We need a passive heatsink for the CPU in a 2U rack server. It has no fan of its own: the chassis fans blow ducted air through it. Our server customers are moving to 400 W chips, and what they fit now runs too hot. Each heatsink gets 18 litres a second at up to 35 °C, and can use up 100 Pa at most. Keep the chip's lid under 85 °C at full load. This is a premium product, so cooling comes before price, but we'll build 30,000 a year and it has to suit that.

It sits on an SP7 socket, inside the keep-outs on the socket drawing. The chip is 75 x 72 mm. Four M3.5 x 0.6 studs stand on 107.6 mm along the air by 50 across, and two M4 x 0.7 studs on the centreline, 90.7 apart across the air. Each rises 6.5 mm from a stop collar and ends 0.2 mm above the lid. The chip wants 800 to 1,400 N on it, spread evenly. The memory and duct leave 125 mm along the air, 105 across and 66 above the lid. Keep it under 900 g, because the board carries it in transit. Technicians swap these in the rack with a T20 driver set to about 1.4 N m, 8 mm across, from straight above. Nothing may drop into the server.

We're a stamping and soldering shop. There's no machining line, and the assembly cell is small, so nobody can fit fins one at a time. Sealed or machined items have to be bought in.

---

**1. What the air and the chip allow**

At 18 l/s the air warms by 400 / (1.15 x 1,005 x 0.018) = 19 K, so it leaves at about 54 °C. A lid at 85 °C is 50 K over the inlet, which allows 0.125 K/W in all. The sink has to spread the heat, feed tall fins and keep its gaps open.

The envelope is 120 along the air, 103.6 across and 64 from contact face to fin top. With 0.1 of grease, that leaves 1.9 under the duct.

**2. Fin spacing: 0.3 sheet at 1.5 pitch**

The fins run along the air, in 69 rows with 68 gaps of 1.2. They stand 59 high on a base 5 deep. Air moves through the gaps at 0.018 / (0.059 x 68 x 0.0012) = 3.7 m/s. Friction alone takes 12 x 1.9e-5 x 0.12 x 3.7 / 0.0012² = 70 Pa.

- A pitch of 1.2 leaves gaps of 0.9. The same sum gives about 135 Pa, over the limit.
- A pitch of 2 leaves about 52 rows, and each surface passes less heat because the gap is wider. The step from fin to air roughly doubles.

At 1.5 the fins have about 0.75 m² of surface. At 90 W/m²K that is a step of 6 K, before losses along the fin.

**3. Feeding the fins from both ends**

A 59 high aluminium fin heated only at its foot works at about a third of its area: sqrt(2 x 90 / (220 x 0.0003)) x 0.059 = 3.1, and tanh(3.1) / 3.1 = 0.32. So seven 6 mm heat pipes carry heat from the base to the upper fins. Each is a U on its side. Its lower leg is pressed to 7.4 x 3.5 and soldered to the base; its round upper leg passes through the fins.

The pipes stand at 0, 16, 27.4 and 38.8 either side of the middle. Their upper legs are 45.5, 52, 39 and 52 over the base, so neighbouring legs meet the air at different heights.

A bend needs an open slot, and fins with that slot don't touch that pipe's upper leg. If all six outer pipes bent at the rear, the rear end fins would touch no upper leg at all. So the four tall pipes bend at the rear and the two low ones at the front. The seventh is shorter and bends behind the front centre screw.

**4. Spreading the heat: a vapour chamber**

A solid copper base of the same shape weighs about 380 g against the chamber's 170 g. It would take the sink to about 985 g, over the 900 g limit. The chamber is bought, with a 1.5 rim and a raised pad. The pad is 79 x 77.3 at its root, with ears to 103 x 38, and covers the whole chip.

**5. A steel frame under the soft rim**

A centre screw pushes down with 225 N, 6.7 outside the pad. Over a 20 wide strip of the copper rim that is 225 x 6.7 / 7.5 = 200 MPa, and soft copper yields below 100. A 2.5 thick C45 steel frame, soldered under the rim, joins all six load points in one ring. It is about eight times as stiff in bending as 1.5 of solid copper. The pad passes through its window with 0.45 all round and stands 1 proud.

**6. Springs set the force**

Plain screws at 1.4 N m would pull 1.4 / (0.2 x 0.004) = 1,750 N on each M4 stud, and more on the M3.5 ones: over 10 kN on a chip that allows 1,400 N. Instead, each shoulder screw compresses a spring for 4 mm, until its tip lands on the stud's collar.

- Centre: 2.1 wire, 7 working coils, 37.6 N/mm. Compressed by 6 in all, it gives 225 N.
- Side: 1.7 wire, 5.5 working coils, 23.5 N/mm. Compressed by 5.3, it gives 125 N.
- Total: 2 x 225 + 4 x 125 = 950 N.

At rest the springs hold 75 and 31 N, which pulls a toothed clip on each screw against the frame. That is meant to keep every screw in and stop rattling.

Each tip has a funnel and a plain bore, 2 deep together, to find the stud before the thread does. Tightened, 4.5 of thread is engaged.

**7. Notches for the driver split the fins into seven packs**

The studs lie inside the footprint, so full-height notches give the driver a straight way down. The centre notches are 14 wide and 16.5 deep, the side notches 18 wide and 13 deep. This gives two packs at each end, a 94 long waist pack next to each pair, and a 120 long middle pack. Each pack repeats one outline. The end packs' 16.5 also holds a whole pipe bend, which needs 3.3 + 12 = 15.3.

**Making it**

- **Fins:** 91 stampings a sink, 2.7 million a year, which pays for progressive dies. The die pierces, draws collars, folds flanges and hooks each fin to the last, so no one fits fins by hand. The material is aluminium 1050, nickel plated so that solder wets it.
- **Pipe holes:** 6.15, for 0.075 of solder round the pipe. A 1.3 wide notch above each hole holds the paste. The collar follows hole and notch as one keyhole.
- **Frame:** pierced and blanked from strip, tumbled and nickel plated. One thickness, with at least 3.0 of metal round each hole.
- **Washers:** stamped DC01 steel, tumbled and plated. They keep the springs off the soft rim.
- **Springs:** coiled, ground and plated to drawing by a spring maker, then sorted to 5% of their force.
- **Bought:** chamber, pipes, screws, clips and grease.
- **Solder:** tin-bismuth, reflowed near 160 °C. The water in the sealed parts then reaches about 6 bar; at the 240 °C of common solder it would pass 30.

**Assembly**

1. Zip the seven packs into one stack.
2. Slide the tall pipes in from the rear and the other three from the front. Fill the paste notches with a needle.
3. Paste the frame, seat the chamber, paste its top and set the stack on it.
4. Clamp and reflow once, notches up, so that the solder runs down round the pipes.
5. Drop in washers, springs and screws from above. Hold the screws down and push the clips on from below.
6. Test on a heater block, then print the grease.

**Check against the brief**

- **Lid under 85 °C at 400 W:** to be tested. The estimate is 0.07 K/W, or 63 °C. An overloaded pipe dries out and the temperature then climbs steeply, so the pipes' rating needs proof too.
- **100 Pa:** to be tested; the estimate is about 80 Pa.
- **Room of 125 x 105 x 66:** met, at 120 x 103.6 x 64.1 with grease.
- **Socket keep-outs:** to be checked against the socket drawing, then tested on a real socket. Tightened, the screw tips stand 6.4 below the pad's face and the clips about 3.9.
- **Under 900 g:** not shown until a soldered sink is weighed. It is 776 g before some 50 g of solder and plating, so about 826 g, and the 50 is a guess.
- **800 to 1,400 N:** 950 N nominal, to be tested on real sockets. With every spring 5% weak it is 902 N, and then about 0.6 mm of lost stroke brings it down to 800.
- **Even pressure:** to be tested. Only the chamber's rim crosses the gap between frame and pad, so it still bends there. The frame must spread each centre screw's load over more than 40 of rim to keep the copper under 100 MPa. That spread has to be worked out before release; if it falls short, the rim must be thicker. A side screw run home alone also tips the sink on the lid's edge, so all six are started first, then tightened side screws first, in diagonal pairs.
- **T20 and access from above:** met. All six screws have a T20 drive, and the nearest fin is 6.8 from a screw's axis, where the 8 driver needs 4.
- **Studs:** threads and positions met, with M3.5 x 0.6 on 107.6 x 50 and M4 x 0.7 at 90.7; the stop is to be tested. Each tip lands on the collar with a ring only 5.2 inside and 6 outside, or 7 mm², so the collar must be wider than that. At 1.4 N m an M3.5 screw pulls 2,000 N, about 285 MPa on that ring, in class 10.9 steel. The clip's neck leaves a 0.85 wall round the M4 thread, at about 135 MPa before the notch raises it.
- **Nothing drops:** to be tested. All six screws are captive, but a centre clip holds 75 N by teeth in a neck only 0.15 deep.
- **Shop limits:** no machining in house and no fins fitted singly. Filling the paste notches over seven pipes is handwork, and its time is not costed.
- **Price:** not costed.

design.py (build123d, millimetres) builds the pieces and their assembly, and ends with product, the parts list, where each made piece names the folder of its shop programs. Its other words: bodies: what moves as one, the first standing still; joins: how the copies of a body hold; joints: a tree, each at 0 in the pose drawn; flexible: thin and springy; stops: copies that meet at the end of a range; springs: their two ends; order: each copy with the way it comes from, and how far; show: about six seconds of the product at work; prop: only held or worked on; hosted: borne by the machine named in part_of; part_of: the larger machine; yearly: how many are made in a year; spec: the ratings, loads, sizes and flows of such a product; tools: tool points with their payload.

FILE: design.py
"""Passive 2U server heat sink: zipped fins and seven heat pipes on a vapour chamber, with six captive spring screws."""
from math import cos, radians, sin, tan

from build123d import *


# Envelope; the air runs along x
LENGTH, DEPTH, HEIGHT = 120, 103.6, 64
CORNER_R = 2

# Socket SP7: four M3.5 studs on 107.6 x 50 and two M4 studs 90.7 apart
SIDE_X, SIDE_Y, CENTRE_Y = 107.6 / 2, 50 / 2, 90.7 / 2
SIDE_SEATS = [(-SIDE_X, -SIDE_Y), (SIDE_X, SIDE_Y), (SIDE_X, -SIDE_Y), (-SIDE_X, SIDE_Y)]  # in tightening order
CENTRE_SEATS = [(0, -CENTRE_Y), (0, CENTRE_Y)]

# Vapour chamber and frame
RIM_T, FRAME_T = 1.5, 2.5
PAD_PROUD, PAD_DRAFT, PAD_R = 1, 5, 3
PAD_L, PAD_W, EARS_L, EARS_W = 79, 77.3, 103, 38  # at the pad's root, within the SP7 keep-out
WINDOW_GAP = 0.45  # round the pad's root, which is pressed to +-0.5 with a radius of 0.5 at most; the reflow fixture pins the centre holes in line
GREASE = (64.5, 63, 0.1)  # printed on the pad
PROCESSOR = (75, 72, 8)  # the server's own chip, as high as it stands in its socket

# Heights over the server's board
PAD_Z = PROCESSOR[2] + GREASE[2]
FRAME_Z = PAD_Z + PAD_PROUD
DECK_Z = FRAME_Z + FRAME_T + RIM_T

# Fins; their heights count from the chamber's top
FIN_T, FIN_PITCH, FIN_R = 0.3, 1.5, 3
FIN_H = PAD_Z + HEIGHT - DECK_Z
END_FINS, WAIST_FINS, MIDDLE_FINS = 11, 12, 23
NOTCH_X, WAIST_X = 7, 47  # where the fins end beside the centre screws and the side screws
STRIP_W, SLIT_W, SLIT_H = 6, 0.6, 1.5  # locking flanges on top, and their relief slits
ARCH_W, ARCH_H, ARCH_R = 8, 3.9, 1.8  # over the flat pipe legs
SLOT_W, FLARE_W, FLARE_H = 7.6, 8.6, 8  # bend slots, wider at the foot
PASTE_W, PASTE_TOP = 1.3, 5.3  # notch in the top of each pipe hole; filled with paste, it holds the solder for the gap round the pipe

# Fin packs from front to rear: y of the first fin's face
FRONT_Y = -DEPTH / 2
FRONT_WAIST_Y = FRONT_Y + END_FINS * FIN_PITCH
MIDDLE_Y = FRONT_WAIST_Y + WAIST_FINS * FIN_PITCH
REAR_WAIST_Y = MIDDLE_Y + MIDDLE_FINS * FIN_PITCH
REAR_Y = REAR_WAIST_Y + WAIST_FINS * FIN_PITCH

# Heat pipes
PIPE_D, PIPE_EDGE = 6, 0.5
BEND_R = 12  # the pipe maker's least radius; it leaves the straight upright in each slot
FLAT_W, FLAT_H = 7.4, 3.5  # lower leg
BED = (ARCH_H - FLAT_H) / 2  # solder under the lower leg and as much room over it, which take up the 0.25 by which a U's span may be off
COLLAR_D = PIPE_D + 0.15  # room for solder
TIP_D, TIP_L, TAPER_L = 3, 1.5, 4  # the sealed filling end
LOW_X, PIPE_STEP = 27.4, 11.4
LOW_H, CENTRE_H, TALL_H = 39, 45.5, 52  # upper legs over the chamber
LOW_XS = [-LOW_X, LOW_X]
TALL_XS = [x + side * PIPE_STEP for x in LOW_XS for side in (-1, 1)]
PIPES = {0: CENTRE_H, **{x: LOW_H for x in LOW_XS}, **{x: TALL_H for x in TALL_XS}}
BEND_INSET = PIPE_D / 2 + 0.3  # upright of a pipe behind the face of its pack
LONG_REACH = DEPTH - BEND_INSET
CENTRE_REACH = REAR_Y - FRONT_WAIST_Y - BEND_INSET

# Spring screws, six-lobe drive T20, 1.23 to 1.47 N m; their tips are tapped and run onto the socket's studs
CENTRE = dict(thread=4, pitch=0.7, head=11.5, head_h=4, outer=11.2, wire=2.1, coils=7, fitted=34, free=36, newtons=225)  # the force when tight
SIDE = dict(thread=3.5, pitch=0.6, head=10, head_h=2.5, outer=10.4, wire=1.7, coils=5.5, fitted=21.5, free=22.8, newtons=125)
DRIVE_OUTER, DRIVE_INNER, DRIVE_LOBE_R, DRIVE_DEPTH = 3.95, 2.85, 0.8, 2
EDGE, WASHER_T = 0.3, 1
SHANK_D, GUIDE_D = 6, 6.6  # the guide centres the spring
WASHER_BORE, FRAME_HOLE_D, RIM_HOLE_D = 6.2, 6.4, 7  # the frame guides the screws, and the chamber's rim stays clear of them
CLIP_D, CLIP_BORE, CLIP_T = 11, 8.4, 0.3  # toothed push-on ring for a shaft of 6
TEETH, TOOTH_GAP, TOOTH_LEAN = 6, 1, 25
NECK_D, NECK_W = 5.7, 0.6  # the ring's teeth drop into this shallow neck, which leaves a wall of 0.85 round the M4 thread
TOOTH_DROP = (CLIP_BORE - NECK_D) / 2 * tan(radians(TOOTH_LEAN))
TIP_DROP, THREAD_L = 2.4, 6.5  # a screw's tip under the pad's face at rest, and the length of its thread
FUNNEL_D, FUNNEL_ANGLE, PILOT_PLAY, PILOT_L = 5.2, 60, 0.2, 2  # a funnel and a plain bore find the stud before the thread does
# Set down, the sink rests on the six first threads with its grease 0.5 clear of the processor. All six screws are started,
# which seats the pad and holds it level, before any is tightened; seated, each stud stands 2.5 into its screw
STROKE = 4  # from the seated pad until the tip lands on the stud's collar, with 4.5 of thread engaged; the springs alone set the load
TRAVEL = STROKE + 1.7  # the guide lands on the washer only off the socket, where it spares the spring
SPRING_Z = DECK_Z + WASHER_T

ON_FLOOR = (Align.CENTER, Align.CENTER, Align.MIN)


def base_outline(hole_d):
    """The plan of chamber and frame, with the six screw holes."""
    with BuildSketch() as plan:
        RectangleRounded(LENGTH, DEPTH, CORNER_R)
        with Locations(*CENTRE_SEATS, *SIDE_SEATS):
            Circle(hole_d / 2, mode=Mode.SUBTRACT)
    return plan.sketch


def pad_outline(grow=0):
    # The pad's root with its two ears
    with BuildSketch() as pad:
        Rectangle(PAD_L + 2 * grow, PAD_W + 2 * grow)
        Rectangle(EARS_L + 2 * grow, EARS_W + 2 * grow)
        fillet(pad.vertices(), PAD_R)
    return pad.sketch


def make_frame():
    with BuildPart() as frame:
        with BuildSketch():
            add(base_outline(FRAME_HOLE_D))
            add(pad_outline(WINDOW_GAP), mode=Mode.SUBTRACT)
        extrude(amount=FRAME_T)
    return frame.part


def make_vapour_chamber():
    # A sealed unit about the middle of the pad's face
    with BuildPart() as chamber:
        with BuildSketch(Plane.XY.offset(PAD_PROUD + FRAME_T)):
            add(pad_outline())
        extrude(amount=-PAD_PROUD - FRAME_T, taper=PAD_DRAFT)
        with BuildSketch(Plane.XY.offset(PAD_PROUD + FRAME_T)):
            add(base_outline(RIM_HOLE_D))
        extrude(amount=RIM_T)
    return chamber.part


def fin_layout(x0, x1, slots):
    """The pipes that pass a fin in collars, and its flanges (from, to, height) on top and at the foot."""
    pipes = sorted(x for x in PIPES if x0 < x < x1)
    collars = [(x, PIPES[x]) for x in pipes if x not in slots]
    strips = [(x - STRIP_W / 2, x + STRIP_W / 2, FIN_H) for x in pipes if x not in TALL_XS]
    ends = [x0, *(x + side * (FLARE_W if x in slots else ARCH_W) / 2 for x in pipes for side in (-1, 1)), x1]
    feet = [(a, b, 0) for a, b in zip(ends[::2], ends[1::2])]
    return collars, strips, feet


def fin_outline(x0, x1, slots):
    """One fin from x0 to x1: an arch over each lower pipe leg, and a tall slot for each bend."""
    collars, strips, _ = fin_layout(x0, x1, slots)
    with BuildSketch() as fin:
        with Locations((x0, 0)):
            Rectangle(x1 - x0, FIN_H, align=Align.MIN)
        fillet([v for v in fin.vertices().group_by(Axis.Y)[-1] if abs(v.X) >= WAIST_X], FIN_R)
        with Locations(*[(x, 0) for x, _ in collars]):
            RectangleRounded(ARCH_W, 2 * ARCH_H, ARCH_R, mode=Mode.SUBTRACT)
        for x in slots:
            with Locations((x, 0)):
                SlotCenterToCenter(2 * PIPES[x], SLOT_W, rotation=90, mode=Mode.SUBTRACT)
                Polygon((-FLARE_W / 2, 0), (FLARE_W / 2, 0), (SLOT_W / 2, FLARE_H), (-SLOT_W / 2, FLARE_H), align=None, mode=Mode.SUBTRACT)
        with Locations(*[(x, FIN_H) for a, b, _ in strips for x in (a - SLIT_W / 2, b + SLIT_W / 2)]):
            Rectangle(SLIT_W, 2 * SLIT_H, mode=Mode.SUBTRACT)
    return fin.sketch


def keyhole(grow=0):
    """A pipe hole about its axis, with the paste notch open to it."""
    with BuildSketch() as hole:
        Circle(COLLAR_D / 2 + grow)
        with Locations((0, PASTE_TOP / 2)):
            SlotOverall(PASTE_TOP + 2 * grow, PASTE_W + 2 * grow, rotation=90)
    return hole.sketch


def fin_pack(x0, x1, slots, count):
    """Like fins stacked along z; flanges and collars reach from each to the next."""
    collars, strips, feet = fin_layout(x0, x1, slots)
    with BuildSketch() as fin:
        add(fin_outline(x0, x1, slots))
        with Locations(*collars):
            add(keyhole(), mode=Mode.SUBTRACT)
    with BuildPart() as pack:
        with BuildSketch():
            for a, b, high in strips + feet:
                with Locations((a, max(high - FIN_T, 0))):
                    Rectangle(b - a, FIN_T, align=Align.MIN)
            with Locations(*collars):  # the die draws a collar only all round its hole, so it does not run out at the notch
                add(keyhole(FIN_T))
                add(keyhole(), mode=Mode.SUBTRACT)
        extrude(amount=count * FIN_PITCH)
        with BuildSketch(*[Plane.XY.offset(k * FIN_PITCH) for k in range(count)]):
            add(fin.sketch)
        extrude(amount=FIN_T)
    return pack.part


# Each pack: its ends, the bends that lie in it, and its number of fins. A pack's +x is the product's -x.
# The fins lock to each other at their flanges, by tiny hooks that are left undrawn
FRONT_LEFT = (NOTCH_X, LENGTH / 2, LOW_XS[1:], END_FINS)
FRONT_RIGHT = (-LENGTH / 2, -NOTCH_X, LOW_XS[:1], END_FINS)
FRONT_WAIST = (-WAIST_X, WAIST_X, [0], WAIST_FINS)
MIDDLE = (-LENGTH / 2, LENGTH / 2, [], MIDDLE_FINS)
REAR_WAIST = (-WAIST_X, WAIST_X, [], WAIST_FINS)
REAR_LEFT = (NOTCH_X, LENGTH / 2, TALL_XS[2:], END_FINS)
REAR_RIGHT = (-LENGTH / 2, -NOTCH_X, TALL_XS[:2], END_FINS)


def make_front_left_fins():
    return fin_pack(*FRONT_LEFT)


def make_front_right_fins():
    return fin_pack(*FRONT_RIGHT)


def make_front_waist_fins():
    return fin_pack(*FRONT_WAIST)


def make_middle_fins():
    return fin_pack(*MIDDLE)


def make_rear_waist_fins():
    return fin_pack(*REAR_WAIST)


def make_rear_left_fins():
    return fin_pack(*REAR_LEFT)


def make_rear_right_fins():
    return fin_pack(*REAR_RIGHT)


def heat_pipe(high, reach):
    """A U on its side, its upright on the z axis and its legs along +y; the lower leg is pressed flat."""
    low = BED + FLAT_H / 2
    with BuildPart() as pipe:
        with BuildLine(Plane.YZ):
            FilletPolyline((0, low + BEND_R), (0, high), (reach, high), radius=BEND_R)
        with BuildSketch(Plane.XY.offset(low + BEND_R)):
            Circle(PIPE_D / 2)
        sweep()
        chamfer(pipe.edges().sort_by(Axis.Y)[-1], PIPE_EDGE)
        for share in (0, 0.25, 0.5, 0.75, 1):  # the section flattens along the lower bend
            turn = radians(90 * share)
            at = (0, BEND_R * (1 - cos(turn)), low + BEND_R * (1 - sin(turn)))
            with BuildSketch(Plane(at, x_dir=(1, 0, 0), z_dir=(0, -sin(turn), cos(turn)))):
                SlotOverall(PIPE_D + (FLAT_W - PIPE_D) * share, PIPE_D + (FLAT_H - PIPE_D) * share) if share else Circle(PIPE_D / 2)
        loft()
        leg = Plane((0, reach - TIP_L - TAPER_L, low), x_dir=(1, 0, 0), z_dir=(0, 1, 0))
        with BuildSketch(leg):
            SlotOverall(FLAT_W, FLAT_H)
        extrude(amount=BEND_R - leg.origin.Y)
        with BuildSketch(leg):
            SlotOverall(FLAT_W, FLAT_H)
        with BuildSketch(leg.offset(TAPER_L)) as neck:
            Circle(TIP_D / 2)
        loft()
        extrude(neck.sketch, amount=TIP_L)
        fillet(pipe.edges().filter_by(GeomType.CIRCLE).filter_by_position(Axis.Z, 0, FLAT_H).sort_by(Axis.Y)[-1], TIP_D / 4)
    return pipe.part


def make_tall_heat_pipe():
    return heat_pipe(TALL_H, LONG_REACH)


def make_low_heat_pipe():
    return heat_pipe(LOW_H, LONG_REACH)


def make_centre_heat_pipe():
    return heat_pipe(CENTRE_H, CENTRE_REACH)


def screw_tip(size):
    """The tip's z, from under the head."""
    return PAD_Z - TIP_DROP - SPRING_Z - size["fitted"]


def screw_thread(size):
    start = screw_tip(size) + PILOT_L
    return {"male": False, "d": size["thread"], "pitch": size["pitch"], "from": [0, 0, start], "to": [0, 0, start + THREAD_L]}


def shoulder_screw(size):
    """The origin is under the head; the clip's neck lies just below the frame."""
    tip = screw_tip(size)
    with BuildPart() as screw:
        Cylinder(size["head"] / 2, size["head_h"], align=ON_FLOOR)
        chamfer(screw.edges().sort_by(Axis.Z)[-1], EDGE)
        for d, end in ((GUIDE_D, TRAVEL - size["fitted"]), (SHANK_D, tip)):
            with BuildSketch():
                Circle(d / 2)
            extrude(amount=end)
        with Locations(Plane((0, 0, tip), z_dir=(0, 0, -1))):
            CounterSinkHole((size["thread"] + PILOT_PLAY) / 2, FUNNEL_D / 2, PILOT_L, FUNNEL_ANGLE)
            Hole(size["thread"] / 2, PILOT_L + THREAD_L)
        with BuildSketch(Plane.XY.offset(tip + TIP_DROP + PAD_PROUD - CLIP_T - TOOTH_DROP)):
            Circle(SHANK_D / 2)
            Circle(NECK_D / 2, mode=Mode.SUBTRACT)
        extrude(amount=NECK_W, mode=Mode.SUBTRACT)
        with BuildSketch(Plane.XY.offset(size["head_h"])):
            Circle(DRIVE_OUTER / 2)
            with PolarLocations(DRIVE_INNER / 2 + DRIVE_LOBE_R, 6):
                Circle(DRIVE_LOBE_R, mode=Mode.SUBTRACT)
        extrude(amount=-DRIVE_DEPTH, mode=Mode.SUBTRACT)
    return screw.part


def ring(outer, bore, high):
    with BuildPart() as part:
        Cylinder(outer / 2, high, align=ON_FLOOR)
        Hole(bore / 2)
    return part.part


def make_centre_screw():
    return shoulder_screw(CENTRE)


def make_side_screw():
    return shoulder_screw(SIDE)


def make_centre_spring():
    return ring(CENTRE["outer"], CENTRE["outer"] - 2 * CENTRE["wire"], CENTRE["fitted"])


def make_side_spring():
    return ring(SIDE["outer"], SIDE["outer"] - 2 * SIDE["wire"], SIDE["fitted"])


def make_centre_washer():
    return ring(CENTRE["outer"], WASHER_BORE, WASHER_T)


def make_side_washer():
    return ring(SIDE["outer"], WASHER_BORE, WASHER_T)


def make_clip():
    # Its teeth lean toward the screw's tip: they spring over it on the way on, and lock against the spring's pull
    underside = [(CLIP_D / 2, 0), (CLIP_BORE / 2, 0), (NECK_D / 2, -TOOTH_DROP)]
    with BuildPart() as clip:
        with BuildSketch(Plane.XZ):
            Polygon(*underside, *[(r, z + CLIP_T) for r, z in reversed(underside)], align=None)
        revolve(axis=Axis.Z)
        with BuildSketch():
            with PolarLocations(CLIP_BORE / 4, TEETH):
                SlotOverall(CLIP_BORE / 2 + CLIP_T, TOOTH_GAP)
        extrude(amount=CLIP_D, both=True, mode=Mode.SUBTRACT)
    return clip.part


def make_grease():
    with BuildPart() as patch:
        Box(*GREASE, align=ON_FLOOR)
    return patch.part


def make_processor():
    with BuildPart() as package:
        Box(*PROCESSOR, align=ON_FLOOR)
    return package.part


def upright(y):
    """Stands a fin pack on the chamber, its first fin at y and its flanges toward the rear."""
    return Plane((0, y, DECK_Z), x_dir=(-1, 0, 0), z_dir=(0, 1, 0)).location


if __name__ == "__main__":
    tall_pipe, low_pipe, clip = make_tall_heat_pipe(), make_low_heat_pipe(), make_clip()
    centre_screw, centre_spring, centre_washer = make_centre_screw(), make_centre_spring(), make_centre_washer()
    side_screw, side_spring, side_washer = make_side_screw(), make_side_spring(), make_side_washer()
    assembly = Compound(children=[
        Location((0, 0, FRAME_Z)) * make_frame(),  # Frame-1
        Location((0, 0, PAD_Z)) * make_vapour_chamber(),  # Vapour chamber-1
        upright(FRONT_Y) * make_front_left_fins(),  # Front left fins-1
        upright(FRONT_Y) * make_front_right_fins(),  # Front right fins-1
        upright(FRONT_WAIST_Y) * make_front_waist_fins(),  # Front waist fins-1
        upright(MIDDLE_Y) * make_middle_fins(),  # Middle fins-1
        upright(REAR_WAIST_Y) * make_rear_waist_fins(),  # Rear waist fins-1
        upright(REAR_Y) * make_rear_left_fins(),  # Rear left fins-1
        upright(REAR_Y) * make_rear_right_fins(),  # Rear right fins-1
        *[Location((x, DEPTH / 2 - BEND_INSET, DECK_Z), (0, 0, 180)) * tall_pipe for x in TALL_XS],  # Tall heat pipe
        *[Location((x, FRONT_Y + BEND_INSET, DECK_Z)) * low_pipe for x in LOW_XS],  # Low heat pipe
        Location((0, FRONT_WAIST_Y + BEND_INSET, DECK_Z)) * make_centre_heat_pipe(),  # Centre heat pipe-1
        *[Location((x, y, DECK_Z)) * side_washer for x, y in SIDE_SEATS],  # Side washer
        *[Location((x, y, SPRING_Z)) * side_spring for x, y in SIDE_SEATS],  # Side spring
        *[Location((x, y, SPRING_Z + SIDE["fitted"])) * side_screw for x, y in SIDE_SEATS],  # Side screw
        *[Location((x, y, DECK_Z)) * centre_washer for x, y in CENTRE_SEATS],  # Centre washer
        *[Location((x, y, SPRING_Z)) * centre_spring for x, y in CENTRE_SEATS],  # Centre spring
        *[Location((x, y, SPRING_Z + CENTRE["fitted"])) * centre_screw for x, y in CENTRE_SEATS],  # Centre screw
        *[Location((x, y, FRAME_Z - CLIP_T)) * clip for x, y in SIDE_SEATS + CENTRE_SEATS],  # Clip
        Location((0, 0, PROCESSOR[2])) * make_grease(),  # Thermal grease pad-1
        Location((0, 0, 0)) * make_processor(),  # Processor-1
    ])

UP, DOWN, FRONT, REAR = [0, 0, 1], [0, 0, -1], [0, -1, 0], [0, 1, 0]
PACKS = {  # with the way each is zipped on
    "Middle fins": (MIDDLE, UP), "Front waist fins": (FRONT_WAIST, FRONT), "Rear waist fins": (REAR_WAIST, REAR),
    "Front left fins": (FRONT_LEFT, FRONT), "Front right fins": (FRONT_RIGHT, FRONT),
    "Rear left fins": (REAR_LEFT, REAR), "Rear right fins": (REAR_RIGHT, REAR),
}
PIPE_COPIES = {
    **{f"Tall heat pipe-{k}": x for k, x in enumerate(TALL_XS, 1)},
    **{f"Low heat pipe-{k}": x for k, x in enumerate(LOW_XS, 1)},
    "Centre heat pipe-1": 0,
}
SCREWS = [  # joint, kind, number, seat, sizes, clip
    (f"screw {n}", kind, k, seat, size, f"Clip-{n}")
    for n, (kind, k, seat, size) in enumerate(
        [("Side", k, seat, SIDE) for k, seat in enumerate(SIDE_SEATS, 1)] + [("Centre", k, seat, CENTRE) for k, seat in enumerate(CENTRE_SEATS, 1)], 1)
]

product = {
    "name": "Passive 2U server CPU heat sink",
    "yearly": 30000,
    "part_of": "2U rack server",
    "pieces": {
        "Frame": {"folder": "frame", "material": "steel C45", "finish": "nickel"},
        **{pack: {"folder": pack.lower().replace(" ", "_"), "material": "aluminium 1050-H14", "finish": "nickel"} for pack in PACKS},
        "Vapour chamber": {"bought": "vapour chamber 120 x 103.6 x 5, sintered wick, water", "material": "copper", "finish": "copper", "grams": 170},
        "Tall heat pipe": {"bought": "heat pipe 6 x 240, sintered wick, water", "material": "copper", "finish": "copper", "grams": 17},
        "Low heat pipe": {"bought": "heat pipe 6 x 228, sintered wick, water", "material": "copper", "finish": "copper", "grams": 16},
        "Centre heat pipe": {"bought": "heat pipe 6 x 168, sintered wick, water", "material": "copper", "finish": "copper", "grams": 12},
        "Centre screw": {"bought": "captive shoulder screw 6 x 42.4, tapped M4, class 10.9, T20", "material": "bolt steel 23MnB4", "finish": "nickel",
                         "hosted": True, "threads": [screw_thread(CENTRE)]},
        "Side screw": {"bought": "captive shoulder screw 6 x 29.9, tapped M3.5, class 10.9, T20", "material": "bolt steel 23MnB4", "finish": "nickel",
                       "hosted": True, "threads": [screw_thread(SIDE)]},
        "Centre spring": {"folder": "centre_spring", "material": "spring steel", "finish": "nickel"},
        "Side spring": {"folder": "side_spring", "material": "spring steel", "finish": "nickel"},
        "Centre washer": {"folder": "centre_washer", "material": "steel DC01", "finish": "nickel"},
        "Side washer": {"folder": "side_washer", "material": "steel DC01", "finish": "nickel"},
        "Clip": {"bought": "toothed push-on retaining clip for a shaft of 6, 11 x 0.3", "material": "spring steel", "finish": "blackened steel",
                 "flexible": True},
        "Thermal grease pad": {"bought": "thermal grease pad 64.5 x 63 x 0.1, 5 W/mK", "material": "silicone", "finish": "grey plastic", "grams": 1},
        "Processor": {"bought": "CPU chip for socket SP7, 400 W", "finish": "nickel", "grams": 130, "prop": True},
    },
    "bodies": {"sink": ["Frame-1"], **{joint: [f"{kind} screw-{k}", clip] for joint, kind, k, _, _, clip in SCREWS}},
    "joins": [  # all solder is tin-bismuth paste, melted in one pass through the reflow oven
        ["Vapour chamber-1", "Frame-1", "solder"],
        *[[f"{pack}-1", "Vapour chamber-1", "solder"] for pack in PACKS],
        *[[pipe, "Vapour chamber-1", "solder"] for pipe in PIPE_COPIES],
        *[[pipe, f"{pack}-1", "solder"] for pack, ((x0, x1, slots, _), _) in PACKS.items()
          for pipe, x in PIPE_COPIES.items() if x0 < -x < x1 and -x not in slots],
        ["Thermal grease pad-1", "Vapour chamber-1", "glue"],  # the grease is a printed paste that only clings
        ["Thermal grease pad-1", "Processor-1", "rests"],  # in service the six springs press it on with 950 N
    ],
    "joints": [{"name": joint, "type": "slide", "on": "sink", "moves": joint, "at": [*seat, DECK_Z], "axis": DOWN, "range": [0, TRAVEL]}
               for joint, _, _, seat, _, _ in SCREWS],
    "stops": [
        *[{"joint": joint, "at": 0, "between": [clip, "Frame-1"]} for joint, *_, clip in SCREWS],
        *[{"joint": joint, "at": TRAVEL, "between": [f"{kind} screw-{k}", f"{kind} washer-{k}"]} for joint, kind, k, *_ in SCREWS],
    ],

    "springs": [{"copy": f"{kind} spring-{k}", "from": ["sink", [*seat, SPRING_Z]], "to": [joint, [*seat, SPRING_Z + size["fitted"]]]}
                for joint, kind, k, seat, size, _ in SCREWS],
    "order": [
        {"group": "stack", "steps": [
            *[{"put": [f"{pack}-1"], "from": way, "travel": 20} for pack, (_, way) in PACKS.items()],
            {"put": [p for p, x in PIPE_COPIES.items() if x in TALL_XS], "from": REAR, "travel": DEPTH + 5},
            {"put": [p for p, x in PIPE_COPIES.items() if x not in TALL_XS], "from": FRONT, "travel": DEPTH + 5},
        ]},
        {"put": ["Frame-1"]},
        {"put": ["Vapour chamber-1"], "from": UP, "travel": 10},
        {"put": ["@stack"], "from": UP, "travel": 20},
        *[{"put": [f"{kind} {piece}-{k}" for _, kind, k, *_ in SCREWS], "from": UP, "travel": HEIGHT + 5} for piece in ("washer", "spring", "screw")],
        {"put": [clip for *_, clip in SCREWS], "from": DOWN, "travel": 10},  # a fixture holds the screws down against their springs
        {"put": ["Thermal grease pad-1"], "from": DOWN, "travel": 10},
        {"put": ["Processor-1"], "from": DOWN, "travel": 10},  # in the server it is the sink that is lowered
    ],
    "show": [
        {"move": {joint: size["pitch"] for joint, *_, size, _ in SCREWS}, "seconds": 1},
        *[{"move": {joint: STROKE}, "seconds": 0.6} for joint, *_ in SCREWS],
        {"move": {joint: 0 for joint, *_ in SCREWS}, "seconds": 1.5},
    ],
    "spec": {
        "size": [LENGTH, DEPTH, None], "grams": 776, "watts": 400,  # the heat that it carries; it draws no power
        "mates": [["Side screw-1", "M3.5x0.6"], ["Centre screw-1", "M4"]],  # the studs of socket SP7
        "loads": [{"on": f"{kind} washer-{k}", "newtons": size["newtons"], "way": DOWN} for _, kind, k, _, size, _ in SCREWS],
        "air": {"in": [-1, 0, 0], "watts": 400, "rise": 19, "inlet": 35, "m_s": 2.9},  # the inlet of class A2
        "swap": {"pull": UP, "grip": "Middle fins-1", "tools": True, "undo": [f"{kind} screw-{k}" for _, kind, k, *_ in SCREWS]},
    },
}
